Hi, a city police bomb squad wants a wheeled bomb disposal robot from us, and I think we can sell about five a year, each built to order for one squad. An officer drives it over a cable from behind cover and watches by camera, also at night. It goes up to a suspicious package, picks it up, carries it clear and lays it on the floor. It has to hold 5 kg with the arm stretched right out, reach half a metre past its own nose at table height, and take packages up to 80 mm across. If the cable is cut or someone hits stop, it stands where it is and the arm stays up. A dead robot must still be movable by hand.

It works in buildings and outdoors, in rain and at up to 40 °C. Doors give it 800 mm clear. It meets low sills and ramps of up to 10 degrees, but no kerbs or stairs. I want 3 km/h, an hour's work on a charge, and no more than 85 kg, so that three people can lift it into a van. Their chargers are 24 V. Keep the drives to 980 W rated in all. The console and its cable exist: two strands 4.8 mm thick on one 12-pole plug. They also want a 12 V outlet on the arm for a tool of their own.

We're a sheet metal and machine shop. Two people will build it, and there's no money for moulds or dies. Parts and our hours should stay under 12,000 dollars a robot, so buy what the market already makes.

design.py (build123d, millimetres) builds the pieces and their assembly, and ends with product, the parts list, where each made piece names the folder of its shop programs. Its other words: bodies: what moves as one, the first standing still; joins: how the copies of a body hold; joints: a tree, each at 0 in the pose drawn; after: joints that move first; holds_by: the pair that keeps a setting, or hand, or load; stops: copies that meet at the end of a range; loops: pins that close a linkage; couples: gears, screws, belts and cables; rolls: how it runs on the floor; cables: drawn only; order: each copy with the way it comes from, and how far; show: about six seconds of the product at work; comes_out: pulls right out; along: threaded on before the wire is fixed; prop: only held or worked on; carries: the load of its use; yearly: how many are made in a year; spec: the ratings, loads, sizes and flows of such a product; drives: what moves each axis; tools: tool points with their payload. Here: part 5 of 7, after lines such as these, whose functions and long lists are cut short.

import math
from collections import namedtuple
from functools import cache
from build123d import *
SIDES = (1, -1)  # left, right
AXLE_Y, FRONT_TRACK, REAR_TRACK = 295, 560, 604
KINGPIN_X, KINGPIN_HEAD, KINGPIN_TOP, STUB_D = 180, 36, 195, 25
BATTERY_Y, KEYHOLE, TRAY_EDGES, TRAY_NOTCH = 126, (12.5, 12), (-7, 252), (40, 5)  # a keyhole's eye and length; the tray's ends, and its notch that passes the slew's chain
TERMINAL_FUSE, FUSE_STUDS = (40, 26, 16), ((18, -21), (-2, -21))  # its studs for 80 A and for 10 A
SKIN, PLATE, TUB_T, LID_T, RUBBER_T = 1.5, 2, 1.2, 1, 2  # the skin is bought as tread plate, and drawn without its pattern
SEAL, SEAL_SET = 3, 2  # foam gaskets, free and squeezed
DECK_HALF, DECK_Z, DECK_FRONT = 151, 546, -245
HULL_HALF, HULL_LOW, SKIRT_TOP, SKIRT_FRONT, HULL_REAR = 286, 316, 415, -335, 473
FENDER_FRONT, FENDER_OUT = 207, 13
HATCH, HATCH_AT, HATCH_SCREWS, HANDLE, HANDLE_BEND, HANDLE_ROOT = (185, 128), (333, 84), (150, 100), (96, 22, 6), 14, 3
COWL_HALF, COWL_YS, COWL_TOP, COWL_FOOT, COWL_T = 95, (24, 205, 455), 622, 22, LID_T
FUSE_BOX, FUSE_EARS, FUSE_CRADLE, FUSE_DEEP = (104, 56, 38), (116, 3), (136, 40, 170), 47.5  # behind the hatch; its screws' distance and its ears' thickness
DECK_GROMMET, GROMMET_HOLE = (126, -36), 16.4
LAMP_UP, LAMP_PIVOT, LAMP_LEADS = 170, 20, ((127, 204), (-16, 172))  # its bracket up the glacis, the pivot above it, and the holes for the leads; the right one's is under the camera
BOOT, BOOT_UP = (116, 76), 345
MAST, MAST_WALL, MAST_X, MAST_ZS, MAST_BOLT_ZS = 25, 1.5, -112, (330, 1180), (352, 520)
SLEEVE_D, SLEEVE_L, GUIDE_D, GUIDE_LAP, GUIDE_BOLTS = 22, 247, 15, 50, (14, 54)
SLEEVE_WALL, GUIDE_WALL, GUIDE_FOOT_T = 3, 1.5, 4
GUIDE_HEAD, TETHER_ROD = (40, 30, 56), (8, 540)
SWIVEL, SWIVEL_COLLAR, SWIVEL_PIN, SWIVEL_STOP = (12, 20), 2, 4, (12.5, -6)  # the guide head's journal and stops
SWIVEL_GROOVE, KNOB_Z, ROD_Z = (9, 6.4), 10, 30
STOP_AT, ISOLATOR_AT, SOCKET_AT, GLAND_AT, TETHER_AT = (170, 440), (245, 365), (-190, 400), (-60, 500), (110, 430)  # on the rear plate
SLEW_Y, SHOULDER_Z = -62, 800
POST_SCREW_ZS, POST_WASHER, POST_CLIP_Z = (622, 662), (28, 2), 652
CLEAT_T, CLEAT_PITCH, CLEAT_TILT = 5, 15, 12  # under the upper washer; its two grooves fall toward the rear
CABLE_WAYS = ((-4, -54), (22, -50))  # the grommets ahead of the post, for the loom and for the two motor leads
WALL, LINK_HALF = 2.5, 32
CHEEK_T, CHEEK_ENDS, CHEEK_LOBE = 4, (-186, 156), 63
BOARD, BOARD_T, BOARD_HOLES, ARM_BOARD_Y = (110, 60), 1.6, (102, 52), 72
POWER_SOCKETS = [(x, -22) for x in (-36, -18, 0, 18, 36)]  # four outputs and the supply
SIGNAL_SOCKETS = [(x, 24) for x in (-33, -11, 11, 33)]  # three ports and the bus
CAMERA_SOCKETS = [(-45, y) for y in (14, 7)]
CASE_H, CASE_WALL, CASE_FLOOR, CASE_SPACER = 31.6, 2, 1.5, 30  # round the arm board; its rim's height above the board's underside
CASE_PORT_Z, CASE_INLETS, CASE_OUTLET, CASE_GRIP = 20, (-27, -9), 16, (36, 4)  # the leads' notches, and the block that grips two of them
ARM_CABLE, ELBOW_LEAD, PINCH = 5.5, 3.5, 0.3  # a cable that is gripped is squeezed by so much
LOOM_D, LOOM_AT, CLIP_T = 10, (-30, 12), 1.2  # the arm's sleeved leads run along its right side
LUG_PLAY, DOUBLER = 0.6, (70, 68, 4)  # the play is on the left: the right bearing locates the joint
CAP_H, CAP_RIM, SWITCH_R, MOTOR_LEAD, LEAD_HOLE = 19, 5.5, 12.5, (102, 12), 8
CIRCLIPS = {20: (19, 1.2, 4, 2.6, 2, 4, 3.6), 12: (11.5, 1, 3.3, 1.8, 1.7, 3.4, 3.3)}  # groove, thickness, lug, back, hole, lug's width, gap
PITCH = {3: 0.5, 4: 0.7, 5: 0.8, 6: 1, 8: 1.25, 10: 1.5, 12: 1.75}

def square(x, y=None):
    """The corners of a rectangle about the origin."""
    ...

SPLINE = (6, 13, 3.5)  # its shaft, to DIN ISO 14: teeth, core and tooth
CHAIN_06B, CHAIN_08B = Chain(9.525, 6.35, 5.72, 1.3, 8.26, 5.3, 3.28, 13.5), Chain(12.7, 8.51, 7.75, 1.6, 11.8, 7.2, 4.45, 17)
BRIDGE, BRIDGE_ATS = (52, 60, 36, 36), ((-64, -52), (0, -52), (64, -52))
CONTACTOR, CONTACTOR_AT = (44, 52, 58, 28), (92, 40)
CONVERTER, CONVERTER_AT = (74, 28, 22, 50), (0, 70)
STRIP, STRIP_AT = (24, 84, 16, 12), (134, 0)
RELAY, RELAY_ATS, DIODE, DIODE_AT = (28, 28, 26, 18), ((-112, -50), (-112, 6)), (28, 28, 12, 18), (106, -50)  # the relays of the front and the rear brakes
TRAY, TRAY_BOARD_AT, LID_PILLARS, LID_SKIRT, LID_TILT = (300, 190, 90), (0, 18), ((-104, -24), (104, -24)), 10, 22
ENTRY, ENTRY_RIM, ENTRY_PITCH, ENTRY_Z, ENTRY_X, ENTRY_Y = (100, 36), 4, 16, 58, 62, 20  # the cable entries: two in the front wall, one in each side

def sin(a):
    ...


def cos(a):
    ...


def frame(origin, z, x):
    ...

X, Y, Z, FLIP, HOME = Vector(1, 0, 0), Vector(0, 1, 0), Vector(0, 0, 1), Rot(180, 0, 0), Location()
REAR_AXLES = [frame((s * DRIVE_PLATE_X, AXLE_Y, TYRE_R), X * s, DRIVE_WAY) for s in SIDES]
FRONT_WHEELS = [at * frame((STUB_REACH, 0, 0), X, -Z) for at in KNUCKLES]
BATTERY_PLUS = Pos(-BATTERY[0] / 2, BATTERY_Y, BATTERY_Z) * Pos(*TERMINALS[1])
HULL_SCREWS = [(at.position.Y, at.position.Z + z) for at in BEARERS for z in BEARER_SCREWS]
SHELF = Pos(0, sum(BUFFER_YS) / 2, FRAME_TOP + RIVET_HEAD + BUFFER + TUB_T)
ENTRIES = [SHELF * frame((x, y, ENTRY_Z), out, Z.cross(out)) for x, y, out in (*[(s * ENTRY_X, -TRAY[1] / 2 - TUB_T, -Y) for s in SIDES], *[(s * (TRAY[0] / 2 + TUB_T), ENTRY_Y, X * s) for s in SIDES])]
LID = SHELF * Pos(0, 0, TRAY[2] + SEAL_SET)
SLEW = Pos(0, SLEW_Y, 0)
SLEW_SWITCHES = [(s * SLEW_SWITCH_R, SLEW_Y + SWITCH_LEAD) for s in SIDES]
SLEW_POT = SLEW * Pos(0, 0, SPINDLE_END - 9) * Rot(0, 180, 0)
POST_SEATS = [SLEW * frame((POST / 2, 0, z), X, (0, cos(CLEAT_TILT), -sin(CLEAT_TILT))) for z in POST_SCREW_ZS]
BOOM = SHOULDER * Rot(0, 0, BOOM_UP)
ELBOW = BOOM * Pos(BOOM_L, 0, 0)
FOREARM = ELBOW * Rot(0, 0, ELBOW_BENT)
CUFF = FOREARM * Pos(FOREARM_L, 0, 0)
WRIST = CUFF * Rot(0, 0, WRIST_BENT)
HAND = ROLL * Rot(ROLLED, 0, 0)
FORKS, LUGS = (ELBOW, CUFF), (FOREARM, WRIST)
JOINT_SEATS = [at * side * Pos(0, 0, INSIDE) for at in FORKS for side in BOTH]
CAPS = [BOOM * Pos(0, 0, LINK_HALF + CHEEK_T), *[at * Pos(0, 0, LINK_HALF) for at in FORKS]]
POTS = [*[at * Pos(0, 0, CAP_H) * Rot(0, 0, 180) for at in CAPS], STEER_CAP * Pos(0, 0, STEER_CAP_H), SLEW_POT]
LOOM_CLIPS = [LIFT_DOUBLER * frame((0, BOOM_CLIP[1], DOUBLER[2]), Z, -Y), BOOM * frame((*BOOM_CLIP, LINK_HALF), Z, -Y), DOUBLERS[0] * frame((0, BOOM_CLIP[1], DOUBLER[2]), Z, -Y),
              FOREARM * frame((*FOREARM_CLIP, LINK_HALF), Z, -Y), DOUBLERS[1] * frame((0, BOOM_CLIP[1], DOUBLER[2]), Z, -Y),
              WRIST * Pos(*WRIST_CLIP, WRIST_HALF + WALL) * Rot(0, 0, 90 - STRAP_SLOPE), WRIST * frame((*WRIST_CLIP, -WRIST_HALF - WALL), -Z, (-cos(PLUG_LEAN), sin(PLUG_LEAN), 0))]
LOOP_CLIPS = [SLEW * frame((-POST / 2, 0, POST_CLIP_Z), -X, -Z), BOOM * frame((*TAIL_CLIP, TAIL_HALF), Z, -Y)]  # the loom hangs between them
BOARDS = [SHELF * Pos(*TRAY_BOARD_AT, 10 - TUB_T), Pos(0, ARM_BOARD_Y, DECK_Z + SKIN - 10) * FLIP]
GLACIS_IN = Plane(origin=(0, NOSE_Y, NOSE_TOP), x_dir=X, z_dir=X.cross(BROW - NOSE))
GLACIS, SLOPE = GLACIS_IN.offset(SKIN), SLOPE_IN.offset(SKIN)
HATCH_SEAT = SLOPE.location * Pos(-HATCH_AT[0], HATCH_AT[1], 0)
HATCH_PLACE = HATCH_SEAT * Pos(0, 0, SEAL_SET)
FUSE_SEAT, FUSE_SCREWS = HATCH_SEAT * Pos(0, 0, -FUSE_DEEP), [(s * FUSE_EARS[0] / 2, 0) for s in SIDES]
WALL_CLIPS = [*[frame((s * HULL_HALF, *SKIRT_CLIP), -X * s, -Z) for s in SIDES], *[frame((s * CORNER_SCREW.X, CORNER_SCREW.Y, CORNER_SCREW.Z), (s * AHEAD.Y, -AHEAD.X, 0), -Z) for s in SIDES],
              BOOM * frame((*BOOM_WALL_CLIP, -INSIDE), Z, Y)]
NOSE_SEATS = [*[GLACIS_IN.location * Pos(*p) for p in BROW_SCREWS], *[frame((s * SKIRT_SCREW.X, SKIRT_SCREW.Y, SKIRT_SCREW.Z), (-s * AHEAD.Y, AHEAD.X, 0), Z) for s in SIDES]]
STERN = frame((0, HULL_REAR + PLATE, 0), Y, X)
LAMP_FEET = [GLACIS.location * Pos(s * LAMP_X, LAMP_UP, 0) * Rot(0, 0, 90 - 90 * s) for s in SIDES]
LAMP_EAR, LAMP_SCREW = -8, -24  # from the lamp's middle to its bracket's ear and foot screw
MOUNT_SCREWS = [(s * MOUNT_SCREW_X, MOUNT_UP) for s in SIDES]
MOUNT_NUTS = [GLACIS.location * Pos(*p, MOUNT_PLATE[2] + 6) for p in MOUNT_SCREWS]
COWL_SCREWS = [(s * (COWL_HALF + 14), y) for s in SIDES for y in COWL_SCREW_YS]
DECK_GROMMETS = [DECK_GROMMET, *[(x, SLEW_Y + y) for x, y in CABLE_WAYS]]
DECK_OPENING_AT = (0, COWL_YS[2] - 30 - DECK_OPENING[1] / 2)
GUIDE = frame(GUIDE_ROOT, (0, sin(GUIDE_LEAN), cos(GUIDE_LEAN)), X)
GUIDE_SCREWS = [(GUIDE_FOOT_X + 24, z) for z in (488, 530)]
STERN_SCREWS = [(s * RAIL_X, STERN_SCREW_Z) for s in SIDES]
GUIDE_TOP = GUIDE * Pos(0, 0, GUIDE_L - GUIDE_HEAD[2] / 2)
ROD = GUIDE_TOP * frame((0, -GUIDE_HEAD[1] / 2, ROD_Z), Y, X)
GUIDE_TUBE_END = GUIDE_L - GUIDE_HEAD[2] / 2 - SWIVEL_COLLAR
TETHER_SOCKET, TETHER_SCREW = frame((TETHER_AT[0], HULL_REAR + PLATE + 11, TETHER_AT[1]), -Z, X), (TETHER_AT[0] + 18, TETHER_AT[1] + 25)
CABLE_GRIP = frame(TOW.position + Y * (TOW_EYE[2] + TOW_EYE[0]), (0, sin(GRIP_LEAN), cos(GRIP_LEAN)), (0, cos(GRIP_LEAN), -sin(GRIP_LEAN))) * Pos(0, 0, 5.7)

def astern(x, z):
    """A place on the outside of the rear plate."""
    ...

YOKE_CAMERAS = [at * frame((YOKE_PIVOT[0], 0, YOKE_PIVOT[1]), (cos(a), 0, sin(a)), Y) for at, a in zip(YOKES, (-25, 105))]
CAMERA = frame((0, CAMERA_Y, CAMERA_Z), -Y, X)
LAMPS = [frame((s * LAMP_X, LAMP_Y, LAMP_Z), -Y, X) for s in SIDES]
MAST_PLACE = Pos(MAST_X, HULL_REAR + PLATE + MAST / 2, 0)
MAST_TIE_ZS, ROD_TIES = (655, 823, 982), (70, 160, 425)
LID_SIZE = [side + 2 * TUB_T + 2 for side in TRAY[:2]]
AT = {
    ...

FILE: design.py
    "Camera tie": [CAMERA * Pos(0, 0, z) * Rot(0, 0, -30) for z in (-58, -110)],
    "Mount screw": [GLACIS_IN.location * Pos(*p) * FLIP for p in MOUNT_SCREWS],
    "Mount nut": MOUNT_NUTS,
    # Hull
    "Deck": [HOME],
    "Nose": [HOME],
    "Deck dam": [Pos(*DECK_OPENING_AT, DECK_Z + SKIN)],
    "Left side": [HOME],
    "Right side": [HOME],
    "Left corner": [HOME],
    "Right corner": [HOME],
    "Rear plate": [STERN],
    "Fender": [Pos(s * (HULL_HALF + SKIN), (HULL_REAR + FENDER_FRONT) / 2, 0) * Rot(0, 0, 90 - 90 * s) for s in SIDES],
    "Hull screw": [frame((s * (HULL_HALF + SKIN), y, z), X * s, Y) for s in SIDES for y, z in HULL_SCREWS],
    "Stern screw": [astern(*p) for p in STERN_SCREWS],
    "Hull nut": [*[Pos(*p, DECK_Z) * FLIP for p in COWL_SCREWS], *[at * Pos(0, 0, -SKIN) * FLIP for at in (*NOSE_SEATS, *[HATCH_SEAT * Pos(*p) for p in square(*HATCH_SCREWS)])]],
    "Nose nut": [at * Pos(LAMP_SCREW, 0, -SKIN) * FLIP for at in LAMP_FEET],
    "Nose screw": [at * Pos(0, 0, SKIN) for at in NOSE_SEATS],
    "Hatch": [HATCH_PLACE],
    "Hatch gasket": [HATCH_PLACE * Pos(0, 0, -SEAL)],
    "Handle": [HATCH_PLACE],
    "Hatch screw": [HATCH_PLACE * Pos(*p, SKIN) for p in square(*HATCH_SCREWS)],

    "Fuse cradle": [FUSE_SEAT],
    "Fuse box nut": [FUSE_SEAT * Pos(*p, -SKIN) * FLIP for p in FUSE_SCREWS],
    "Fuse box": [FUSE_SEAT],
    "Fuse box screw": [FUSE_SEAT * Pos(*p, FUSE_EARS[1]) for p in FUSE_SCREWS],
    "Cowl": [HOME],
    "Cowl screw": [Pos(*p, DECK_Z + SKIN + COWL_T) for p in COWL_SCREWS],
    "Boot": [GLACIS.location * Pos(0, BOOT_UP, 0)],
    "Deck ring": [SLEW * Pos(0, 0, DECK_Z + SKIN), SLEW * Pos(0, 0, DECK_Z + SKIN + RUBBER_T) * Rot(0, 180, 0)],
    "Grommet": [Pos(*p, DECK_Z + SKIN) for p in DECK_GROMMETS],
    "Lamp grommet": [GLACIS.location * Pos(*p) for p in LAMP_LEADS],
    "Lamp bracket": LAMP_FEET,
    "Lamp screw": [at * Pos(LAMP_SCREW, 0, WALL) for at in LAMP_FEET],
    "Lamp": LAMPS,
    "Lamp bezel": LAMPS,
    "Lamp reflector": LAMPS,
    "Lamp pivot": [at * frame((LAMP_EAR - WALL, 0, LAMP_PIVOT), -X, Y) for at in LAMP_FEET],
    "Lamp nut": [at * frame((-LAMP_EAR, 0, LAMP_PIVOT), X, Y) for at in LAMP_FEET],
    "Stop button": [astern(*STOP_AT)],
    "Isolator": [astern(*ISOLATOR_AT)],
    "Charge socket": [astern(*SOCKET_AT)],
    "Panel nut": [astern(*p) * Pos(0, 0, -PLATE) * FLIP for p in (STOP_AT, ISOLATOR_AT, SOCKET_AT)],
    "Gland": [astern(*GLAND_AT)],
    "Gland nut": [astern(*GLAND_AT) * Pos(0, 0, -PLATE) * FLIP],
    # Masts
    "Mast": [MAST_PLACE],
    "Mast plug": [MAST_PLACE * Pos(0, 0, MAST_ZS[1])],
    "Mast bolt": [astern(MAST_X, z) * Pos(0, 0, MAST) for z in MAST_BOLT_ZS],
    "Mast tie": [MAST_PLACE * Pos(-3.5, 0, z) * Rot(0, 0, 180) for z in MAST_TIE_ZS],
    "Guide foot": [HOME],
    "Guide foot screw": [astern(*p) * Pos(0, 0, GUIDE_FOOT_T) for p in GUIDE_SCREWS],
    "Stern nut": [astern(*p) * Pos(0, 0, -PLATE) * FLIP for p in (*GUIDE_SCREWS, TETHER_SCREW, *[(MAST_X, z) for z in MAST_BOLT_ZS])],
    "Guide sleeve": [GUIDE],
    "Guide bolt": [GUIDE * frame((SLEEVE_D / 2 + GUIDE_FOOT_T, 0, z), X, Y) for z in GUIDE_BOLTS],
    "Guide nut": [GUIDE * frame((-SLEEVE_D / 2, 0, z), -X, Y) for z in GUIDE_BOLTS],
    "Guide tube": [GUIDE],
    "Lap bolt": [GUIDE * frame((SLEEVE_D / 2, 0, SLEEVE_L - GUIDE_LAP / 2), X, Y)],
    "Lap nut": [GUIDE * frame((-SLEEVE_D / 2, 0, SLEEVE_L - GUIDE_LAP / 2), -X, Y)],
    "Guide tie": [GUIDE * Pos(4.5, 0, 160)],
    "Guide pivot": [GUIDE_TOP],
    "Guide pin": [GUIDE * frame((0, 24 - GUIDE_D / 2, GUIDE_TUBE_END - SWIVEL_PIN), Y, Z)],
    "Guide head": [GUIDE_TOP],
    "Guide stop": [GUIDE_TOP * Pos(s * SWIVEL_STOP[0], SWIVEL_STOP[1], 8) for s in SIDES],
    "Guide knob": [GUIDE_TOP * frame((-GUIDE_HEAD[0] / 2, 0, KNOB_Z), -X, Y)],
    "Tether rod": [ROD],
    "Rod set screw": [GUIDE_TOP * frame((TETHER_ROD[0] / 2 + 12, 0, ROD_Z), X, Y)],
    "Rod tie": [ROD * Pos(0, 0, z) * Rot(0, 0, 90) * Pos(4, 0, 0) for z in ROD_TIES],
    "Tether socket": [TETHER_SOCKET],
    "Socket screw": [astern(*TETHER_SCREW) * Pos(0, 0, 3)],
    "Tether plug": [TETHER_SOCKET],
    "Cable grip": [CABLE_GRIP],
}

# ---- Words for the product's description

S235, S355, C45, FREE = "mild steel S235", "structural steel S355", "steel C45", "free-cutting steel 11SMnPb30"
SHEET, ALLOY, HARD_ALLOY, PROFILE = "aluminium 5052-H32", "aluminium 6061-T6", "aluminium 7075-T6", "aluminium 6063-T6"
NYLON, RUBBER, FOAM = "PA12", "rubber EPDM", "foam"  # the foam is closed-cell EPDM
BLACK, GREY, ANODISED, ZINC, BLACK_ZINC = "#1c1c1e paint", "#45454f paint", "#232326 anodised aluminium", "zinc steel", "#28282c zinc steel"
WHEEL_NAME = "pneumatic wheel 4.10-6, knobby, 300 x 100, on a four-bolt steel rim, 135 kg"
WHEEL_MOTOR_NAME = "right-angle gear motor 24 V 350 W, 195 rpm, 14 N m, with spring-applied brake 24 V 10 W and its latching hand release with a break contact"
ELBOW_MOTOR_NAME = "self-locking worm and spur gear motor 24 V 60 W, 5 rpm, 40 N m, gearbox 110 x 64, splined shaft 6 x 13 x 16"
SLEW_MOTOR_NAME = "self-locking worm gear motor 24 V 40 W, 10 rpm, 15 N m, gearbox 80 x 60"
SLEW_LIMITER_NAME = "friction torque limiter 58 x 40, set to 75 N m, bore 20 keyed, with its plate sprocket 06B-1, 40 teeth"
STEER_MOTOR_NAME = f"{ELBOW_MOTOR_NAME}, with through holes"
SHOULDER_MOTOR_NAME = f"{ELBOW_MOTOR_NAME}, tapped on both faces"
WRIST_MOTOR_NAME = "self-locking worm gear motor 24 V 30 W, 7 rpm, 15 N m, gearbox 80 x 60"
ROLL_MOTOR_NAME = "enclosed self-locking worm and spur gear motor 24 V 10 rpm, 3.5 N m, case 58 x 40 x 42, shaft 8 mm, with through holes and Hall sensors"
JAW_MOTOR_NAME = "worm gear motor 24 V 32 rpm, 1.8 N m, 58 x 40, shaft 8 mm, with through holes, and Hall sensors in its end cap"
ROD_END_NAME = "rod end bearing, tapped M8, ball bore 8"
BRAKE_NAME = "flat spring-applied brake 12 N m, 24 V 19 W, 94 x 26, with a latching hand release and its break contact, rotor drilled for three drive pins"
TAPER_NAME = "taper roller bearing 32006, 30 x 55 x 17"
POT_NAME = "sealed rotary potentiometer 16 mm, 10k linear, D shaft 20, M7"
CAMERA_NAME = "night-vision bullet camera 12 V 4 W, IP66"
LAMP_NAME = "LED lamp 24 V 5 W, 19 LEDs, 88 across"


def thread(d, start, end, male=False, pitch=None):
    return {"male": male, "d": d, "pitch": pitch or PITCH[d], "from": list(start), "to": list(end)}


def made(folder, material, finish, threads=None):
    return {"folder": folder, "material": material, "finish": finish, **({"threads": threads} if threads else {})}


def standard(name, finish="blackened steel"):
    return {"bought": name, "finish": finish}


def unit(name, material, finish, grams, threads=None):
    return {"bought": name, "material": material, "finish": finish, "grams": grams, **({"threads": threads} if threads else {})}


def gearmotor(name, m, fixing, grams):
    depths = [zs for face, zs in (("front", (0, -m.deep)), ("back", (-m.thick, m.deep - m.thick))) if fixing in (face, "both")]
    return unit(name, "zinc alloy and steel", BLACK, grams, [thread(m.screw, (*p, mouth), (*p, floor)) for mouth, floor in depths for p in m.holes])


def pinion(stage, m, hub, back, screw, grams):
    z, size = -(back + stage.chain.tooth / 2) / 2, "06B" if stage.chain == CHAIN_06B else "08B"
    bore, name = (m.shaft, f"bore {m.shaft}, keyway {m.key}") if m.key else (SPLINE[1], "splined bore 6 x 13 x 16")
    return unit(f"sprocket {size}-1, {stage.small} teeth, {name}", C45, "blackened steel", grams, [thread(screw, (-hub / 2, 0, z), (-bore / 2, 0, z))])


def chain(stage):
    size, grams = ("06B", 3.9) if stage.chain == CHAIN_06B else ("08B", 8.8)
    return unit(f"roller chain {size}-1, simplex, {stage.links} pitches", "steel", "blackened steel", round(grams * stage.links))


def module(name, size, finish, grams):
    return unit(name, "aluminium", finish, grams, [thread(4, (s * size[3] / 2, 0, 0), (s * size[3] / 2, 0, 8)) for s in SIDES])


def panel_part(name, d, finish, grams):
    return unit(name, "PA6", finish, grams, [thread(d, (0, 0, -1), (0, 0, -10), True, 1.5)])


def grommet(hole, panel, grams):
    return unit(f"cable grommet for a hole of {hole} in sheet of {panel}", "rubber", "black rubber", grams)


def spring_pin(d, length):
    return {**unit(f"slotted spring pin ISO 8752 {d} x {length}, heavy duty", "spring steel", "oiled spring steel", round(0.0037 * d * d * length, 2)), **({"flexible": True} if d < 4 else {})}


def p_clip(d):
    return unit(f"plastic loop clamp for a cable of {d}, band 10 x 1.2, hole 4.4", "PA6", "black plastic", round(0.4 + 0.06 * d, 1))


def circlip(d, grams):
    groove, thick = CIRCLIPS[d][:2]
    return {**unit(f"shaft circlip DIN 471 {d} x {thick}, groove {groove} x {thick + 0.1:.1f}", "spring steel", "blackened spring steel", grams), "flexible": True}


REED = unit("potted reed switch 5 mm with collar, 48 V 0.5 A", "PA6", "black plastic", 2)


def copies(*names, part=None):
    """The copies of these pieces; part = (k, n) takes the k-th of n equal shares of each."""
    k, n = part or (0, 1)
    return [f"{name}-{i + 1}" for name in names for i in range(k * len(AT[name]) // n, (k + 1) * len(AT[name]) // n)]


def spot(place, x=0, y=0, z=0):
    return [round(v, 3) for v in (place * Pos(x, y, z)).position]


def way(place, direction=Z):
    return [round(v, 5) for v in (place * Pos(direction)).position - place.position]


def put(names, direction=Z, travel=60, part=None, together=()):
    """Steps that bring pieces in from a direction of their own frames. together: the other parts of a bought unit."""
    steps = {}
    for name in [names] if isinstance(names, str) else names:
        for copy in copies(name, part=part):
            number = copy.rpartition("-")[2]
            steps.setdefault((name, tuple(way(AT[name][int(number) - 1], direction))), []).extend([copy, *[f"{other}-{number}" for other in together]])
    return [{"put": group, "from": list(key[1]), "travel": travel} for key, group in steps.items()]


def bearing(name, direction, travel=40, part=None):
    return put(f"{name} outer", direction, travel, part, [f"{name} inner"])


def group(name, steps, place=HOME, direction=Z, travel=100):
    """What is built aside, and the step that brings it in."""
    return [{"group": name, "steps": steps}, {"put": [f"@{name}"], "from": way(place, direction), "travel": travel}]


def brought(copy, *moves):
    """The step for a piece that comes round a corner: the moves from its place outward."""
    return {"put": [copy], "path": [[round(v, 3) for v in move] for move in moves]}


def threaded(name, part=None, how="threaded"):
    return [{"put": [copy], "in_place": how} for copy in copies(name, part=part)]


def joined(how, a, b):
    """Each copy of a to its share of the copies of b; either may be a list of copies."""
    a, b = (copies(v) if isinstance(v, str) else v for v in (a, b))
    count = max(len(a), len(b))
    return [[a[k * len(a) // count], b[k * len(b) // count], how] for k in range(count)]


def hinge(name, on, moves, place, limits=None, direction=Z, **more):
    return {"name": name, "type": "hinge", "on": on, "moves": moves, "at": spot(place), "axis": way(place, direction), **({"range": list(limits)} if limits else {}), **more}


# ---- Order of assembly, joins and cables

LEFT, RIGHT = (0, 2), (1, 2)


def rear_drive(side, k):
    at, share = REAR_AXLES[k], (k, 2)
    cartridge = [*put("Axle housing", part=(k, 4)), *bearing("Axle bearing", -Z, part=(2 * k, 4)), *put("Axle spacer", Z, 100, share), *bearing("Axle bearing", Z, part=(2 * k + 1, 4)),
                 *put("Rear axle", -Z, 240, share)]
    sprocket = [*put("Sprocket hub", part=share), *put("Wheel sprocket", -Z, 30, share), *put("Wheel sprocket screw", Z, 30, share)]
    screws = [brought(copy, X * (25 * k - 12.5), Y * math.copysign(25, place.position.Y - AXLE_Y), -Z * 100) for copy, place in zip(copies("Housing screw", part=share), AT["Housing screw"][4 * k:])]
    return [*put("Wheel motor", -Z, 60, share, ["Wheel motor shaft", "Wheel brake", "Rear release"]), *put("Wheel motor screw", Z, 30, share), *put(["Wheel pinion", "Wheel pinion screw"], Z, 40, share),
            *group(f"{side} axle", cartridge, at, Z, 90), *screws, *put("Axle key", X, 20, (2 * k, 4)), *group(f"{side} sprocket", sprocket, at, Z, 160),
            *threaded("Wheel chain", share), *put("Wheel chain guard", Z, 180, share), *put("Wheel chain guard screw", Z, 30, share),
            *put("Axle key", X, 20, (2 * k + 1, 4)), *put("Wheel hub", Z, 100, share), *put(["Axle washer", "Axle nut"], Z, 30, (k, 5))]


def front_corner(side, k):
    share = (k, 2)
    housing = [*put("Axle housing", part=(2 + k, 4)), *bearing("Kingpin bearing", -Z, part=(2 * k, 4)), *bearing("Kingpin bearing", Z, part=(2 * k + 1, 4))]
    knuckle = [*put("Kingpin", part=share), *put("Stub axle", Z, 60, share), *put("Steering arm", -Z, 20, share), *put("Brake plate", Z, 110, share), *put("Lock lug", Z, 130, share)]
    hub = [*put("Front hub", part=share), *bearing("Hub bearing", -Z, part=(2 * k, 4)), *put("Hub spacer", Z, 60, share), *bearing("Hub bearing", Z, part=(2 * k + 1, 4)), *put("Brake pin", Z, 20, share)]
    return [*group(f"{side} kingpin housing", housing, HOME, -Z, 70), *group(f"{side} knuckle", knuckle, HOME, -Z, 120), *put("Kingpin circlip", Z, 30, share),
            *put("Front brake", Z, 110, share, ["Brake rotor", "Front release"]), *put("Brake screw", Z, 20, share), *group(f"{side} hub", hub, FRONT_WHEELS[k], Z, 90), *put(["Axle washer", "Axle nut"], Z, 30, (2 + k, 5))]


def potentiometer(k):
    return [*put("Potentiometer", Z, 30, (k, 5), ["Potentiometer shaft"]), *put("Potentiometer nut", Z, 30, (k, 5))]


def sensor(name, k):
    share = (k, 3)
    return [*group(f"{name} magnet", [*put("Magnet arm", part=share), *put("Joint magnet", Z, 10, share)], CAPS[k], Z, 20),
            *group(f"{name} sensor", [*put(f"{name} cap"), *potentiometer(k), *put("End switch", Z, 20, share)], CAPS[k], Z, 30), *put("Pivot set screw", Z, 35, share)]


def link_drive(name, k, small, *jack):
    """A link's gearmotor with its pinion, and the two bearings of its fork."""
    share = (k, 2)
    motor = [*put(f"{name} motor", together=[f"{name} motor shaft"]), *put(small, Z if k else -Z, 30), *put(f"{small} screw", Z, 30)]
    seats = [step for i in (2 * k, 2 * k + 1) for step in group(f"joint seat {i + 1}", [*put("Joint seat", part=(i, 4)), *bearing("Joint bearing", -Z, part=(i, 4))], JOINT_SEATS[i], -Z, 20)]
    return [*group(f"{name} drive", motor, FORKS[k], X, 320), *put("Motor doubler", Z, 30, (k, 3)), *put(f"{name} motor screw", Z, 30), *jack, *seats, *put("Joint seat screw", Z, 20, share)]


def pitch_joint(name, k):
    share = (k, 2)
    return [*put("Joint shaft", Z, 90, share), *put("Lug set screw", Z, 30, share), *threaded(f"{name} chain"), *sensor(name, k + 1), *put(["Joint cap sleeve", "Joint cap screw"], Z, 30, share)]


def lug_sprocket(name, k):
    return [*put(name, -Z, 30), *put(["Lug pin", "Joint sprocket screw"], Z, 30, (k, 2))]


def bearer(name, k, *more):
    return group(f"{name} bearer", [*put("Hull bearer", part=(k, 2)), *put("Bearer clinch nut", Z, 15, (k, 2)), *more])


def board(k, screws, *under):
    return [*put("Standoff", -Z, 20, (k, 2)), *put(under, Z, 30), *put("Controller board", Z, 45, (k, 2)), *put(screws, Z, 45)]


def yoke_camera(k):
    return [*put("Yoke camera", Z, 70, (k, 2)), *put("Yoke pivot", Z, 20, (k, 2))]


def wall_clips(*numbers):
    return [step for k in numbers for step in put(["Wall clip screw", "Wall clip", "Wall clip nut"], Z, 14, (k, 5))]


def wrist_strap(side, k):
    return group(f"{side} strap", [*put("Wrist strap", part=(k, 2)), *put("Clip nut", Z, 12, (2 + k, 4))], WRIST, Z * SIDES[k], 20)


def shoulder_seat(k):
    return [*put("Shoulder seat", -Z, 30, (k, 2)), *bearing("Shoulder bearing", -Z, part=(k, 2))]


FRAME_STEPS = [*put("Rail", part=LEFT), *put("Cross tube", -Z, 40), *put("Rail", -X, 40, RIGHT), *put("Kingpin plate", -Z, 30, LEFT), *put("Kingpin plate", Z, 30, RIGHT), *put("Lock tab", -Y, 20),
               *put(["Slew plate", "Slew stop", "Tow boss"], Z, 30), *put("Drive plate", Z, 30, LEFT), *put("Drive plate", -Z, 30, RIGHT), *put("Stern tab", -Z, 30), *put(["Tab nut", "Rivet nut", "Tow eye"], Z, 16)]
TIE_ROD_STEPS = [*put("Tie rod"), *put("Jam nut", -Z, 30), *put("Rod end", -X, 30, together=["Rod end ball"])]
SLEW_STEPS = [*put("Slew housing"), *put("Slew cup", Z, 40, together=["Slew cone"]), *put("Slew seal", Z, 10), *put("Slew spindle", Z, 140)]
BATTERY_STEPS = [*put("Battery tray"), *put("Battery packing", Z, 20), *put("Battery", Z, 190, LEFT), *put("Battery", Z, 190, RIGHT), *put(["Terminal fuse", "Terminal screw"], Z, 20)]
SHELF_STEPS = [*put("Electronics tray"), *board(0, "Board screw"),
               *put(["Power bridge", "Shoulder bridge", "Contactor", "Brake relay", "Return diode", "Converter", "Terminal strip", "Lid pillar"], Z, 100), *put(["Module screw", "Cable entry"], Z, 20)]
TURRET_STEPS = [*put(["Turntable", "Post"], Z, 30), *put("Post head", Y, 30)]
HULL_STEPS = [*put("Deck"), *put("Left side", X + Z, 60), *put("Right side", Z - X, 60), *put("Rear plate"), *put("Fender", X), *put("Fuse cradle", -Z, 20), *put(["Hull nut", "Fuse box nut"], Z, 12),
              *board(1, "Case spacer", "Board case"), *group("case lid", [*put("Case lid"), *put("Loom grommet", Z, 15)], BOARDS[1], Z, 50), *put("Case screw", Z, 40),
              *put(["Slew switch", "Deck dam", "Grommet"], Z, 20), *put(["Stop button", "Isolator", "Charge socket", "Gland", "Panel nut", "Gland nut"], Z, 55),
              *group("mast", [*put("Mast"), *put("Crush sleeve", Z, 30, (2, 4))], HOME, Y, 40), *put("Guide foot", Y, 40), *put("Tether socket", -Y, 30),
              *put(["Mast bolt", "Guide foot screw", "Socket screw", "Stern nut"], Z, 40), *wall_clips(0, 1)]
NOSE_STEPS = [*put("Nose"), *put("Left corner", X + Z, 60), *put("Right corner", Z - X, 60), *put("Nose nut", Z, 12), *put(["Lamp grommet", "Boot", "Lamp bracket", "Lamp screw"], Z, 30),
              *put("Lamp", Z, 100, together=["Lamp bezel", "Lamp reflector"]), *put(["Lamp pivot", "Lamp nut"], Z, 32),
              *put("Camera plate", Z, 20),
              *group("nose camera", [*put("Camera block"), *put("Mount nut", X, 20, LEFT), *put("Mount nut", -X, 20, RIGHT),
                                     *put("Nose camera", Y, 30, together=["Camera LEDs"]), *put("Camera screw", Z, 50), *threaded("Camera tie", how="tied")], GLACIS.location, Z, 60),
              *put("Mount screw", Z, 20), *wall_clips(2, 3)]
HAND_STEPS = [*put("Roll housing"), *put("Roll stop", Z, 15, LEFT), *bearing("Roll bearing", -Z, part=LEFT), *bearing("Roll bearing", Z, part=RIGHT), *put("Roll collar", -Z, 20),
              *group("roll spindle", [*put("Roll spindle"), *put("Roll stop", Z, 15, RIGHT)], HAND, X, 50),
              *put("Roll motor", -Z, 80, together=["Roll motor shaft"]), *put(["Roll motor screw", "Roll set screw"], Z, 50), *put("Palm", Z, 30), *put("Palm screw", Z, 50),
              *group("jaw drive", [*put("Jaw screw"), *bearing("Jaw bearing", Z, 70), *put("Jaw circlip", Z, 55), *put("Screw block", Z, 80), *put("Jaw motor", -Z, 30, together=["Jaw motor shaft"]),
                                   *put(["Jaw motor screw", "Jaw set screw"], Z, 45), *put("Jaw nut", X, 40), *put("Jaw stop", Z, 20)], HAND, X, 110),
              *put("Block screw", Z, 45), *put("Jaw", Y, 50), *put("Jaw pin", -Z, 40), *put("Jaw clip", -X, 12), *put(["Jaw shoe", "Shoe bolt", "Jaw pad"], Z, 15),
              *wrist_strap("right", 0), *wrist_strap("left", 1), *put("Wrist strap screw", Z, 20, (0, 2)),
              *group("wrist lug", [*put("Wrist lug"), *lug_sprocket("Joint sprocket", 1)], WRIST, -X, 40), *put("Wrist strap screw", Z, 20, (1, 2)), *put("Wrist camera", X, 30), *put("Wrist knob", Z, 20)]
FOREARM_STEPS = [*put("Forearm floor"), *put("Clip nut", Z, 12, (1, 4)), *put("Forearm", -Z, 20), *link_drive("Wrist", 1, "Joint pinion"),
                 *group("elbow lug", [*put("Elbow lug"), *lug_sprocket("Elbow sprocket", 0)], FOREARM, -X, 60), *put("Elbow lug screw", Z, 20)]
JACK_STEPS = [*put("Jack bar", X, 130), *put("Jack bar screw", Z, 20), *put(["Elbow jack screw", "Elbow jack nut"], Z, 30)]
BOOM_STEPS = [*put("Boom"), *put("Cheek nut", Z, 12), *put("Clip nut", Z, 12, (0, 4)), *put("Boom floor", -Y, 20), *wall_clips(4), *link_drive("Elbow", 0, "Elbow pinion", *JACK_STEPS),
              *put("Camera yoke", Z, 30, LEFT), *put("Yoke screw", Z, 20), *put("Yoke nut", Z, 12, LEFT), *yoke_camera(0)]
LIFT_STEPS = [*put("Right cheek"), *shoulder_seat(0),
              *group("shoulder drive", [*put("Shoulder motor", together=["Shoulder motor shaft"]), *put(["Shoulder pinion", "Shoulder pinion screw"], Z, 30),
                                        *put("Gearbox bracket", Y, 70), *put(["Bracket washer", "Bracket screw"], Z, 40)], BOOM, -Z, 30),
              *put("Motor doubler", Z, 30, (2, 3)), *put("Shoulder motor screw", Z, 30), *put("Jack block", -Z, 70), *put(["Jack block screw", "Jack screw"], Z, 25)]
GUIDE_STEPS = [*put("Guide head"), *put("Guide stop", -Z, 20), *put(["Tether rod", "Rod set screw"], Z, 60)]
# With the cowl off, the lid is tipped up on its right edge and drawn out aslant through the deck's opening.
LID_STEP = {**brought("@lid", Z * 10, Vector(-60, -55, 0), Z * 28, Vector(cos(LID_TILT), 0, sin(LID_TILT)) * 170, Z * 80),
            "turn": {"at": spot(LID, -LID_SIZE[0] / 2 - LID_T, 0, -LID_SKIRT), "axis": [0, -1, 0], "angle": LID_TILT}}
# The axle tube is held between the drive plates while the left housing goes in. The batteries go in from below, with the frame on stands.
# The shoulder's chain is set with the tail's covers off: by the jack screw from above, the gearmotor's four screws on the right, and its bracket's three on the left.
ORDER = [*group("frame", FRAME_STEPS), *put("Crush sleeve", Z, 30, (0, 2)), *put("Buffer", Z, 20), *put("Axle tube", -Y, 80), *rear_drive("left", 0), *rear_drive("right", 1),
         *front_corner("left", 0), *put("Kingpin screw", Z, 30), *front_corner("right", 1), *put("Ball washer", Z, 10), *group("tie rod", TIE_ROD_STEPS, HOME, Y, 40), *put(["Ball bolt", "Ball nut"], Z, 35),
         *group("slew bearing", SLEW_STEPS, HOME, Z, 100), *put(["Slew bolt", "Slew nut"], Z, 30),
         *put("Slew key", X, 30), *put("Slew limiter", -Z, 80, together=["Slew sprocket"]), *put(["Axle washer", "Axle nut"], Z, 30, (4, 5)),
         *group("slew drive", [*put("Slew motor", together=["Slew motor shaft"]), *put(["Slew pinion", "Slew pinion screw"], Z, 30)], HOME, -Z, 50), *put("Slew motor screw", Z, 30), *threaded("Slew chain"),
         *group("slew sensor", [*put("Sensor strap"), *potentiometer(4)], HOME, -Z, 90), *put("Spindle set screw", Z, 20), brought("Strap screw-1", -Z * 55, X * 300),
         *put("Bearer spacer", Z, 20), *bearer("front", 0), *bearer("rear", 1, *put("Battery pad", -Z, 10)), *put(["Bearer washer", "Bearer bolt", "Front bearer bolt", "Bearer nut"], Z, 65),
         *put("Tray screw", Z, 22), {"group": "batteries", "steps": BATTERY_STEPS}, brought("@batteries", Y * KEYHOLE[1], -Z * 200), *put("Tray lock screw", Z, 22),
         *put("Kingpin key", X, 20), *put(["Torque limiter", "Steering coupler"], Z, 30), *put("Motor pillar", -Z, 80), *put("Steering motor", -Z, 30, together=["Steering motor shaft"]), *put("Steering bolt", Z, 150),
         *group("steering sensor", [*put("Steering cap"), *potentiometer(3)], HOME, Z, 60), *put(["Steering cap screw", "Steering cap nut"], Z, 28),
         *group("electronics", SHELF_STEPS, HOME, Z, 40), *put("Shelf nut", Z, 20),
         *group("turret", TURRET_STEPS, HOME, Z, 30), *put("Turntable bolt", Z, 30), *put("Tyre", Z, 90, together=["Rim"]), *put("Wheel bolt", Z, 30),
         *group("hull", HULL_STEPS, HOME, Z, 620), *put(["Hull screw", "Stern screw"], Z, 20), *put(["Fuse box", "Fuse box screw"], Z, 60),
         {"group": "lid", "steps": [*put("Electronics lid"), *put("Lid gasket", -Z, 20)]}, LID_STEP, *put("Lid screw", Z, 150),
         *[brought(half, Z * 10, X * s * 40) for half, s in zip(copies("Deck ring"), SIDES)], {"group": "foot cover", "steps": [*put("Foot cover", part=LEFT), *put("Slew magnet", -Z, 10)]},
         *[brought(half, Z * 15, (X - Y) * s * 30) for half, s in zip(("@foot cover", "Foot cover-2"), SIDES)], *put(["Foot screw", "Cable cleat", "Post washer", "Post screw", "Cleat screw"], Z, 20),
         *put("Shoulder axle", Z, 80), *put("Axle set screw", Z, 20), *put("Shoulder spacer", Z, 40), *put("Shoulder sprocket", -Z, 30), *put(["Shoulder pin", "Shoulder sprocket screw"], Z, 25),
         *put("Chain guard", X, 40), *put("Guard screw", Z, 70), *group("left cheek", [*put("Cheek"), *shoulder_seat(1), *put("Shoulder seat screw", Z, 20)], BOOM, -Z, 90),
         *group("boom", BOOM_STEPS, BOOM, Z, 60), *put(["Cheek pin", "Cheek screw"], Z, 20, RIGHT), *group("right cheek", LIFT_STEPS, BOOM, Z, 80),
         *put(["Cheek pin", "Cheek screw"], Z, 20, LEFT), *put("Bracket cheek screw", Z, 20), *sensor("Shoulder", 0), *put(["Cap sleeve", "Shoulder cap screw"], Z, 25), *threaded("Shoulder chain"),
         *put("Tail bar", -Y, 30), *put("Right tail cover", Z, 70), *put("Tail bar screw", Z, 20), *put("Left tail cover", -Z, 50), *put("Tail cover screw", Z, 20),
         *group("tool socket", [*put("Socket stay"), *put(["Tool socket", "Tool socket nut"], Z, 30)], BOOM, -Z, 30), *put(["Stay bolt", "Stay screw"], Z, 30),
         *group("nose", NOSE_STEPS, HOME, -Y, 120), *put("Nose screw", Z, 15),
         *group("forearm", FOREARM_STEPS, ELBOW, X, 90), *pitch_joint("Elbow", 0), *group("hand", HAND_STEPS, CUFF, X, 90), *pitch_joint("Wrist", 1),
         *put(["Loop clip", "Loop clip screw"], Z, 15),
         *put(["Link grommet", "Loom clip", "Lead clip"], Z, 15), *put("Hand plug", -Z, 20), *put("Clip screw", Z, 15), *put("Cowl", Z, 40), *put("Cowl screw", Z, 20),
         *group("hatch", [*put("Hatch"), *put("Handle", Z, 20), *put("Hatch gasket", -Z, 10)], HATCH_PLACE, Z, 30), *put("Hatch screw", Z, 20),
         *put("Crush sleeve", Z, 30, (3, 4)), *put("Camera yoke", Z, 30, RIGHT), *put("Yoke bolt", Z, 40), *put("Yoke nut", Z, 20, RIGHT), *yoke_camera(1), *put("Mast plug", Z, 20), *threaded("Mast tie", how="tied"),
         *put("Guide sleeve", -X, 30), *put(["Guide bolt", "Guide nut"], Z, 40), *put(["Guide tube", "Lap bolt", "Lap nut", "Guide pivot", "Guide pin"], Z, 60),
         *group("guide head", GUIDE_STEPS, GUIDE, Z, 40), *put(["Guide knob", "Tether plug"], Z, 20), *threaded("Cable grip", how="tied"), *threaded("Guide tie", how="tied"), *threaded("Rod tie", how="tied"),
         *group("bundle", [*put("Bundle"), *threaded("Black tape", how="wound"), *threaded("White tape", how="wound")], HAND, -Z, 110)]

# Screws without a locking nut, and all set screws, go in with medium thread locker.
JOINS = [
    # MIG welds on the steel, TIG on the aluminium
    *[join for rail in copies("Rail") for join in joined("weld", [rail], "Cross tube")], *joined("weld", "Rail", "Drive plate"), *joined("weld", "Rail", "Kingpin plate"), *joined("weld", "Rail", "Stern tab"),
    *joined("weld", ["Cross tube-1"], "Kingpin plate"), *joined("weld", "Kingpin plate", "Lock tab"), *joined("weld", "Slew plate", ["Cross tube-2", "Cross tube-3"]), *joined("weld", "Slew plate", "Slew stop"),
    ["Tow boss-1", "Cross tube-5", "weld"],
    *[join for name in ("Stub axle", "Steering arm", "Lock lug") for join in joined("weld", "Kingpin", name)], *joined("weld", "Stub axle", "Brake plate"),
    *joined("weld", "Post", copies("Turntable", "Post head")),
    *joined("weld", "Boom", "Boom floor"), *joined("weld", "Forearm", "Forearm floor"), *joined("weld", "Hatch", "Handle"),
    *joined("weld", "Deck", copies("Left side", "Right side", "Rear plate")), *joined("weld", "Nose", copies("Left corner", "Right corner")),
    *joined("weld", "Left side", ["Rear plate-1", "Fender-1", "Fuse cradle-1"]), *joined("weld", "Right side", ["Rear plate-1", "Fender-2"]),
    # Bearings, pins, clinch parts and small fittings
    *joined("press", copies("Axle bearing outer", "Kingpin bearing outer"), "Axle housing"), *joined("press", "Hub bearing outer", "Front hub"), *joined("press", "Slew cup", "Slew housing"),
    *joined("press", "Shoulder bearing outer", "Shoulder seat"), *joined("press", "Joint bearing outer", "Joint seat"), *joined("press", "Roll bearing outer", "Roll housing"),
    *joined("press", "Jaw bearing outer", "Screw block"), *joined("press", "Standoff", ["Electronics tray-1", "Deck-1"]), *joined("press", copies("Cheek nut", "Cheek pin"), "Boom"),
    *joined("press", "Brake pin", "Front hub"), *joined("press", "Shoulder pin", "Post head"), *joined("press", "Lug pin", copies("Elbow lug", "Wrist lug")),
    *joined("press", "Roll stop", copies("Roll housing", "Roll spindle")), *joined("press", "Jaw stop", "Jaw screw"), *joined("press", "Guide pin", "Guide pivot"), *joined("press", "Guide stop", "Guide head"),
    *joined("press", "Hull nut", ["Deck-1"] * 8 + ["Left side-1", "Right side-1"] + ["Left side-1"] * 4), *joined("press", "Nose nut", "Nose"), *joined("press", "Fuse box nut", "Fuse cradle"),
    *joined("press", "Clip nut", ["Boom-1", "Forearm floor-1", "Wrist strap-1", "Wrist strap-2"]),
    *joined("press", "Bearer clinch nut", "Hull bearer"), *joined("press", "Tab nut", "Stern tab"), *joined("press", "Mast plug", "Mast"),
    *joined("crimp", "Rivet nut", [*[f"Rail-{k}" for k in (1, 1, 2, 2)], *[f"Cross tube-{k}" for k in (3, 3, 4, 4, 3, 2)]]),
    ["Steering cap-1", "Axle housing-3", "clamp"], ["Loom clip-7", "Hand plug-1", "clamp"],
    *joined("glue", "End switch", copies("Shoulder cap", "Elbow cap", "Wrist cap")), *joined("glue", "Slew switch", "Deck"), *joined("glue", copies("Deck dam", "Deck ring"), "Deck"), *joined("glue", "Boot", "Nose"),
    *joined("glue", "Jaw pad", "Jaw shoe"), *joined("glue", "Lid gasket", "Electronics lid"), *joined("glue", "Hatch gasket", "Hatch"), *joined("glue", "Joint magnet", "Magnet arm"), ["Slew magnet-1", "Foot cover-1", "glue"],
    *joined("glue", "Battery packing", "Battery tray"), ["Battery pad-1", "Hull bearer-2", "glue"], *joined("glue", copies("Black tape", "White tape"), "Bundle"),
    *joined("tie", "Camera tie", "Nose camera"), *joined("tie", "Mast tie", "Mast"), *joined("tie", "Guide tie", "Guide sleeve"), *joined("tie", "Rod tie", "Tether rod"), *joined("linked", "Cable grip", "Tow eye"),
]


def chain_couple(name, large, small, belt):
    return {"follows": f"{name} motor", "drive": name, "between": [small, large], "belt": belt}


def drive(joint, motor, k, rated, speed, amps, limit, brake=False):
    """amps: the motor's rated current; limit: that of its bridge."""
    return {"joint": joint, "by": [f"{motor}-{k}", f"{motor} shaft-{k}"], "rated": rated, "peak": round(rated * limit / amps, 1), "speed": speed, "brake": brake}


def cable(d, colour, stations):
    return {"d": d, "finish": f"{colour} rubber", "through": [[body, spot(Pos(p)), way(HOME, w.normalized())] for body, p, w in stations]}


def lead(*legs):
    """A smooth run through the points of its legs; a leg is a body, a frame on it, and points in that frame."""
    bodies, points = zip(*[(body, (place * Pos(*p)).position) for body, place, *spots in legs for p in spots])
    runs = [(b - a).normalized() for a, b in zip(points, points[1:])]
    ways = [(u + v).normalized() for u, v in zip(runs, runs[1:])] or runs
    ways = [runs[0] * 2 * runs[0].dot(ways[0]) - ways[0], *ways[:len(runs) - 1], runs[-1] * 2 * runs[-1].dot(ways[-1]) - ways[-1]]
    return list(zip(bodies, points, ways))


def laid(d, *legs):
    """A run that goes straight from point to point, with a bend of a little over three diameters at each."""
    bodies, points = zip(*[(body, (place * Pos(*p)).position) for body, place, *spots in legs for p in spots])
    runs = [(b - a).normalized() for a, b in zip(points, points[1:])]
    stations = [(bodies[0], points[0], runs[0])]
    for body, p, u, v in zip(bodies[1:], points[1:], runs, runs[1:]):
        back = max(3.2 * d * math.tan(math.radians(u.get_angle(v)) / 2), d / 2)
        stations += [(body, p - u * back, u), (body, p + v * back, v)]
    return [*stations, (bodies[-1], points[-1], runs[-1])]


def aboard(*points):
    return "chassis", HOME, *points


def on_boom(*points):
    return "boom", BOOM, *points


def on_wrist(*points):
    return "wrist", WRIST, *points


def wire(d, colour, *legs):
    return cable(d, colour, laid(d, *legs))


def jumper(d, colour, a, b, rise=40):
    """Between two terminals in the tub."""
    return cable(d, colour, lead(aboard(a, (a + b) / 2 + Z * rise, b)))


def terminal(size, at, x=0, y=0):
    """A point on top of a unit on the electronics tray."""
    return (SHELF * Pos(at[0] + x, at[1] + y, size[2])).position


def fused(column, tier, out):
    """A lead's way out of the fuse box's lower side, down the slope; the columns count from the front, the tiers from its floor."""
    return [(FUSE_SEAT * Pos(38 - ENTRY_PITCH * column, FUSE_BOX[1] / 2 + y, 9.5 + 14 * tier)).position for y in (0, out)]


def strip(y):
    return terminal(STRIP, STRIP_AT, -4, y)


def bridge(k, x, y):
    return terminal(BRIDGE, BRIDGE_ATS[k], x, y)


def contactor(x, y):
    return terminal(CONTACTOR, CONTACTOR_AT, x, y)


def relay(k, x, y):
    return terminal(RELAY, RELAY_ATS[k], x, y)


def post(x):
    return Vector(x, BATTERY_PLUS.position.Y, BATTERY_PLUS.position.Z)


def leaving(start, entry, along, row, *points, out=28):
    """Up from a terminal, through a membrane of a cable entry, and on through the hull."""
    at = ENTRIES[entry] * Pos(along, (row - 0.5) * ENTRY_PITCH)
    above = Vector(start.X, start.Y, at.position.Z)
    aside = abs((at.inverse() * Pos(above)).position.X) > 0.1
    return aboard(start, above, *[spot(at, 0, 0, -14)] * aside, spot(at, 0, 0, out), *points)


FRONT_LEFT, FRONT_RIGHT, SIDE_LEFT, SIDE_RIGHT = range(4)
FRONT, REAR = range(2)
HULL_POWER, HULL_SIGNAL = ([(BOARDS[0] * Pos(*p, BOARD_T)).position for p in row] for row in (POWER_SOCKETS, SIGNAL_SOCKETS))
FUSE_OUT = [(BATTERY_PLUS * Pos(*p, TERMINAL_FUSE[2])).position for p in FUSE_STUDS]
ARM_POWER, ARM_SIGNAL, ARM_CAMERAS = ([Vector(*p, BOARD_T) for p in row] for row in (POWER_SOCKETS, SIGNAL_SOCKETS, CAMERA_SOCKETS))
LOOM_START, LOOM_TAIL = (*LOOM_AT, CASE_H - 4), LINK_HALF + CHEEK_T + DOUBLER[2] + CLIP_T + LOOM_D / 2
LOOM_LOW, LOOM_HIGH = LINK_HALF + CLIP_T + LOOM_D / 2, LINK_HALF + CAP_H + 17  # in a clip on a link's wall, and over a joint's potentiometer
LOOM_MID, LOOM_END = LOOM_LOW + CHEEK_T, (WRIST.inverse() * LOOM_CLIPS[5] * Pos(-LOOM_D / 2 - 8, -10, LOOM_D / 2 + CLIP_T)).position
POST_LOOM = LOOP_CLIPS[0] * Pos(-LOOM_D / 2 - 8, 0, LOOM_D / 2 + CLIP_T)


def from_fuse(d, colour, column, row, *inside):
    """From the fuse box, through the left cable entry, and on in the tub."""
    at = ENTRIES[SIDE_LEFT] * Pos(ENTRY_PITCH * (column - 2.5), (row - 0.5) * ENTRY_PITCH)
    start, knee = fused(column, 1 - row, 30 - 10 * row)
    return wire(d, colour, aboard(start, knee, (knee.X, at.position.Y, at.position.Z), *[p if isinstance(p, Vector) else spot(at, 0, 0, -p) for p in inside]))


def down_to(end, row):
    """The last two points of a run at the height of an entry's row."""
    return Vector(end.X, end.Y, ENTRIES[SIDE_LEFT].position.Z + (row - 0.5) * ENTRY_PITCH), end


def in_case(*points):
    return "chassis", BOARDS[1], *points

def to_arm_board(colour, start, inlet, row, socket):
    """Through a notch of the case under the deck, which grips it."""
    return wire(ARM_CABLE, colour, start, in_case((inlet, -62, CASE_PORT_Z), (inlet, row, CASE_PORT_Z), *down_into(socket)))


def up_the_post(s, under, *beyond):
    """A motor's lead: through the deck, in a bow for the slew to the cleat, and in a loop for the shoulder into the tail."""
    x, y, reach = CABLE_WAYS[1][0], CABLE_WAYS[1][1] + 2 * s, POST_WASHER[0] / 2
    groove = POST_SEATS[1] * Pos(0, -s * CLEAT_PITCH / 2, CLEAT_T + PINCH - ELBOW_LEAD / 2)
    bow = lead(("chassis", SLEW, (x, y, 554), (14, y - 14, 590)), ("turret", SLEW, (8, y - 18 + 2 * s, 630 - 3 * s), (12, -46 + 3 * s, 662 - 7 * s)), ("turret", groove, (-reach, 0, 0)))
    loop = lead(("turret", groove, (reach, 0, 0)), ("turret", SLEW, (20, 66, 648 - 5 * s), (24, 126, 640 - 3 * s)), on_boom((-188 - 2 * s, -82, -20), (-170 - 2 * s, -44, 4 - 4 * s), (-135, -38, 18 - 5 * s)))
    return cable(ELBOW_LEAD, "black", [*laid(ELBOW_LEAD, under, ("chassis", SLEW, (60, 0, 500 + 3 * s), (x, y, 500 + 3 * s), (x, y, 554))), *bow[1:-1],
                                       *laid(ELBOW_LEAD, ("turret", groove, (-reach, 0, 0), (reach, 0, 0))), *loop[1:-1], *laid(ELBOW_LEAD, on_boom((-135, -38, 18 - 5 * s)), *beyond)])


def down_into(socket):
    return (socket.X, socket.Y, CASE_PORT_Z), socket


def to_lamp(k, rise, *outside):
    """Along the skirts in two clips, and out through the glacis."""
    s, (a, b) = SIDES[k], LAMP_LEADS[k]
    side, corner = (at * Pos(-ELBOW_LEAD / 2 - 8, 0, ELBOW_LEAD / 2 + CLIP_T) for at in WALL_CLIPS[k:4:2])
    return wire(3, "black", leaving(HULL_POWER[3], FRONT_LEFT, -24, k, (s * 160, 130, 420), (s * 266, -100, 372), (s * 266, -262, 352)), ("chassis", side, (0, -s * 16, 0), (0, s * 13, 0)),
                ("chassis", corner, (0, -s * 20, 0), (0, s * 20, 0), (-4, s * 20, 40)), ("chassis", GLACIS.location, (a, b - 30, -26), (a, b, -26), (a, b, rise), *outside),
                ("chassis", LAMPS[k], (0, 0, -72), (0, 0, -56)))


def to_sensors(body, place, x, start):
    """From the loom to a joint's cap."""
    return wire(3, "black", (body, place, start, (x - 40, -12, start[2] + 8), (x - 24, -10, start[2] + 12), (x - 7, -3, start[2] + 12)))


def up_the_mast(d, colour, start, dz, y, *loop):
    x, z = MAST_X - MAST / 2 - 3.5, GLAND_AT[1] + dz
    return cable(d, colour, [*laid(d, (*start, (GLAND_AT[0], 440, z), (GLAND_AT[0], HULL_REAR + 26, z))),
                             *lead(aboard(*loop, (x, y, MAST_TIE_ZS[1] + 2), (x, y, MAST_TIE_ZS[2]), (x, y, MAST_ZS[1] - 20), (x + 6, y - 8, 1212), (MAST_X, 459, 1220), spot(YOKE_CAMERAS[1], 0, 0, -33)))])


def to_socket(start, s, *deck):
    """One of two leads, from the terminal strip over the deck to the tether's socket."""
    x, y = DECK_GROMMET[0] + 2.45 * s, DECK_GROMMET[1]
    return cable(4.8, "black", [*laid(4.8, (*start, (140 + 5 * s, 150, 420), (x, y, 460), (x, y, 551))), *lead(aboard(*deck), ("chassis", TETHER_SOCKET, (2.45 * s, -4, -100), (2.45 * s, 0, -50)))])


def tether(s, *mast):
    """One of its two strands: from the plug through the grip on the frame, and in light ties up the leaning mast and down the rod."""
    grip, drop = CABLE_GRIP * Pos(6.2, 2.45 * s), spot(TETHER_SOCKET, -2.45 * s, 0, 150 - 5 * s)
    return cable(4.8, "black", [*laid(4.8, aboard(spot(TETHER_SOCKET, -2.45 * s, 0, 44), drop), ("chassis", grip, (16, 0, -22 + 5 * s), (0, 0, 26), (0, 0, 150))), *lead(("chassis", GUIDE, *mast)),
                                *laid(4.8, ("guide head", ROD, (2.5 * s, 7, ROD_TIES[0] - 8), (2.5 * s, 7, TETHER_ROD[1])))])


# Supply rails
#   24 V battery: two 12 V 18 Ah in series, 10 mm2, by an 80 A fuse on the terminal and the isolator to the 60 A breaker in the fuse box, behind the hatch.
#     Its first group of fuses: converter 5 A, stop loop 2 A.
#   Charging, 10 A: from its own fuse on the terminal, ahead of the isolator, so the robot is charged switched off. The plug opens the stop loop, and no drive runs while it is in.
#   24 V drives, 60 A: breaker, contactor, and back to the second group: 30 A to each wheel bridge, 5 A to the shoulder's bridge, 10 A to each board, 5 A to the brakes.
#     The return diode lies across the contactor: what the wheel motors generate always reaches the battery, and this rail cannot rise.
#   12 V, 3 A: the converter, ahead of the contactor, for the four cameras, the tool socket under the tail (0.5 A) and, through a diode, each board's regulator. All of these stay on after a stop.
#   5 V, 0.5 A: each board's regulator, for its controller, potentiometers, encoders and end switches. Each board measures the drives' rail, and so sees a stop.
#   Stop loop, 24 V 0.3 A: hull button, charging socket, the four hand releases' contacts, tether and console button in series with the contactor's coil.
#   Brakes, 24 V 2.4 A: one relay for the front pair, one for the rear pair. Both coils are fed by the contactor's auxiliary contact, so the brakes close as the stop loop opens.
#     Each coil returns through one half of the hull board's output 3. To drive, both are pulled in; to steer at rest, on less than 5 degrees, only the front one, and the rear brakes hold the robot.
#     Without power, each brake is freed by its own lever, which stays where it is put; the robot then rolls, and can be towed by its eye.
# Drivers and inputs
#   Wheel motors: the two power bridges, limited to 27 A. Shoulder motor: its own bridge, limited to 3.2 A; the board reads its current, and ends a stall after two seconds.
#   Outputs 1 to 4 of each board are limited to 3.2, 2.2, 1 and 1 A. Hull board: steering motor, slew motor, brake relays, lamps. Arm board: elbow, wrist, roll and jaw motors.
#   Hull board, port 1: steering potentiometer, left wheel bridge; port 2: shoulder bridge with its current signal, right slew switch; port 3: slew potentiometer, right wheel bridge, left slew switch.
#   Arm board, ports 1 to 3: potentiometer and end switches of wrist, elbow and shoulder; the roll and jaw encoders are on ports 1 and 2. Its two camera sockets: boom and wrist cameras.
#   Output 1, for the 2.5 A motors of steering and elbow, is a gate driver with four MOSFETs, and carries its limit continuously. The board ends a stall once the joint's potentiometer has stood still for two seconds.
#   Steering, slew and the three pitch joints know their angles at power-up; the first two are read behind their torque limiters. The roll and the jaws find their zero at their stops, at low current.
#   A pitch joint's two end switches lie in parallel; its potentiometer tells them apart.
#   Each board carries a tilt sensor chip, and the hull board reads its own. With the nose more than 5 degrees down, it lets the wheels drive only while a slew switch shows the arm at the side.
#   The cores of encoders, end switches and hand releases branch off their motor's, potentiometer's or brake's cable; only the main run is drawn
#   The leads of lamps and nose camera part at plugs behind the nose
#   Terminal strip: the tether's pairs (RS-485, video, stop loop) meet the boards' bus, the cameras, the stop loop's contacts and the coil.
#   Each board's seven-pole link has ground, the bus pair, 12 V, two video lines and the screen; a green cable brings them to the arm board, under the deck.
#   The arm's loom crosses elbow and wrist on their axes, between two clips, so that its length there hardly changes.
#   The tether's pull goes through its grip into the frame. At about 60 N it breaks out of its ties, before rod or mast are harmed.
CABLES = [
    # Battery, charging socket and fuse box
    cable(7, "black", lead(aboard(post(-12.5), (-25, 198, 336), (0, 194, 362), (25, 198, 336), post(12.5)))),
    wire(7, "red", aboard(FUSE_OUT[0], FUSE_OUT[0] + Z * 26, (40, 150, 341), (240, 150, 341), (240, 390, 354), spot(astern(*ISOLATOR_AT), -5, 4, -40))),
    wire(7, "red", aboard(*fused(5, 1, 48), (ISOLATOR_AT[0] + 5, 408, ISOLATOR_AT[1] + 4), spot(astern(*ISOLATOR_AT), 5, -4, -40))),
    wire(7, "black", aboard(*fused(0, 0, 20), (200, 225, 356), post(64.5) + Z * 50, post(64.5))),
    wire(4, "red", aboard(FUSE_OUT[1], FUSE_OUT[1] + Z * 22, (-215, 215, 345), (-205, 400, 396), spot(astern(*SOCKET_AT), -5, 4, -22))),
    wire(4, "black", aboard(post(64.5) + Y * 5, post(64.5) + Vector(0, 14, 14), (40, 242, 316), (-200, 242, 322), (-195, 400, 388), spot(astern(*SOCKET_AT), 3, 5, -22))),
    wire(3, "red", leaving(strip(4), SIDE_RIGHT, -8, 1, (SOCKET_AT[0] + 3, 415, SOCKET_AT[1] + 4), spot(astern(*SOCKET_AT), 3, -4, -22), out=26)),
    *[from_fuse(7, "red", column, 0, ENTRIES[SIDE_LEFT].position.X - contactor(CONTACTOR[0] / 2, 0).X) for column in (3, 4)],
    *[jumper(4, "red", contactor(x - 12, -22), terminal(DIODE, DIODE_AT, -8, x), 30) for x in (-6, 6)],
    *[from_fuse(7, "black", 3 - k, 1, 14, *down_to(bridge(k, -23, 24), 1)) for k in range(3)],
    from_fuse(4, "black", 4, 1, 14, *down_to(terminal(CONVERTER, CONVERTER_AT, -20), 1)),
    from_fuse(5, "black", 1, 0, *down_to(HULL_POWER[4], 0)),
    from_fuse(3, "red", 2, 0, 14, *down_to(relay(REAR, -8, -8), 0)),
    jumper(3, "red", relay(REAR, -8, -8), relay(FRONT, -8, 8), 16),
    # Terminal strip, stop loop and signals
    cable(4, "black", lead(aboard(terminal(CONVERTER, CONVERTER_AT, 33), (62, 432, 385), (115, 430, 385), strip(36)))),
    from_fuse(3, "red", 0, 0, *down_to(strip(-20), 0)),
    cable(4, "grey", lead(aboard(HULL_SIGNAL[3], (48, 378, 358), (104, 357, 360), strip(-4)))),
    wire(3, "red", aboard(contactor(12, -6), contactor(12, -6) + Z * 14, strip(20) + Z * 56, strip(20))),
    jumper(2.5, "red", contactor(-17, -8), relay(REAR, 0, 8), 38),
    jumper(2.5, "red", relay(REAR, 0, 8), relay(FRONT, -2, 8), 22),
    *[jumper(2.5, "black", HULL_POWER[2] + X * (2 - 4 * k), relay(k, 8, -8), 44) for k in (FRONT, REAR)],
    *[wire(2.5, "red", leaving(terminal(STRIP, STRIP_AT, x, 28), SIDE_LEFT, 40, row, (STOP_AT[0] + x, 415, STOP_AT[1]), spot(astern(*STOP_AT), x, 0, -47), out=18 + x)) for row, x in enumerate((4, -4))],
    *[jumper(3, "grey", HULL_SIGNAL[2 - k], bridge(k, 23, 24), 40) for k in range(3)],
    *[wire(1.5, "grey", leaving(port + X * 2.5 * k, entry, 1.5 * k - 40 * s, 0, (s * 70 + k, 130, 520), (s * 68 + k, -10, 540), (a + k, b + 3.4, DECK_Z - 5)))
      for port, entry, s, (a, b) in zip(HULL_SIGNAL[2:0:-1], (FRONT_LEFT, FRONT_RIGHT), SIDES, SLEW_SWITCHES) for k in SIDES],
    wire(3, "grey", leaving(HULL_SIGNAL[0], FRONT_LEFT, -8, 1, (150, 110, 385), (KINGPIN_X, -240, 370), spot(POTS[3], 0, 8.2, 4.5))),
    wire(3, "grey", leaving(HULL_SIGNAL[2] - X * 6, FRONT_LEFT, -8, 0, (112, 110, 345), (116, -110, 312), (112, -110, 200), (40, SLEW_Y, SLEW_POT.position.Z - 4.5), spot(SLEW_POT, -8.2, 0, 4.5))),
    # Drives and brakes in the hull
    *[wire(7, "black", leaving(bridge(1 + s, 6 * s, 0), entry, 8 * s, 1, (s * 104, 222, 330), (s * 104, 222, 259), out=32)) for entry, s in zip((FRONT_LEFT, FRONT_RIGHT), SIDES)],
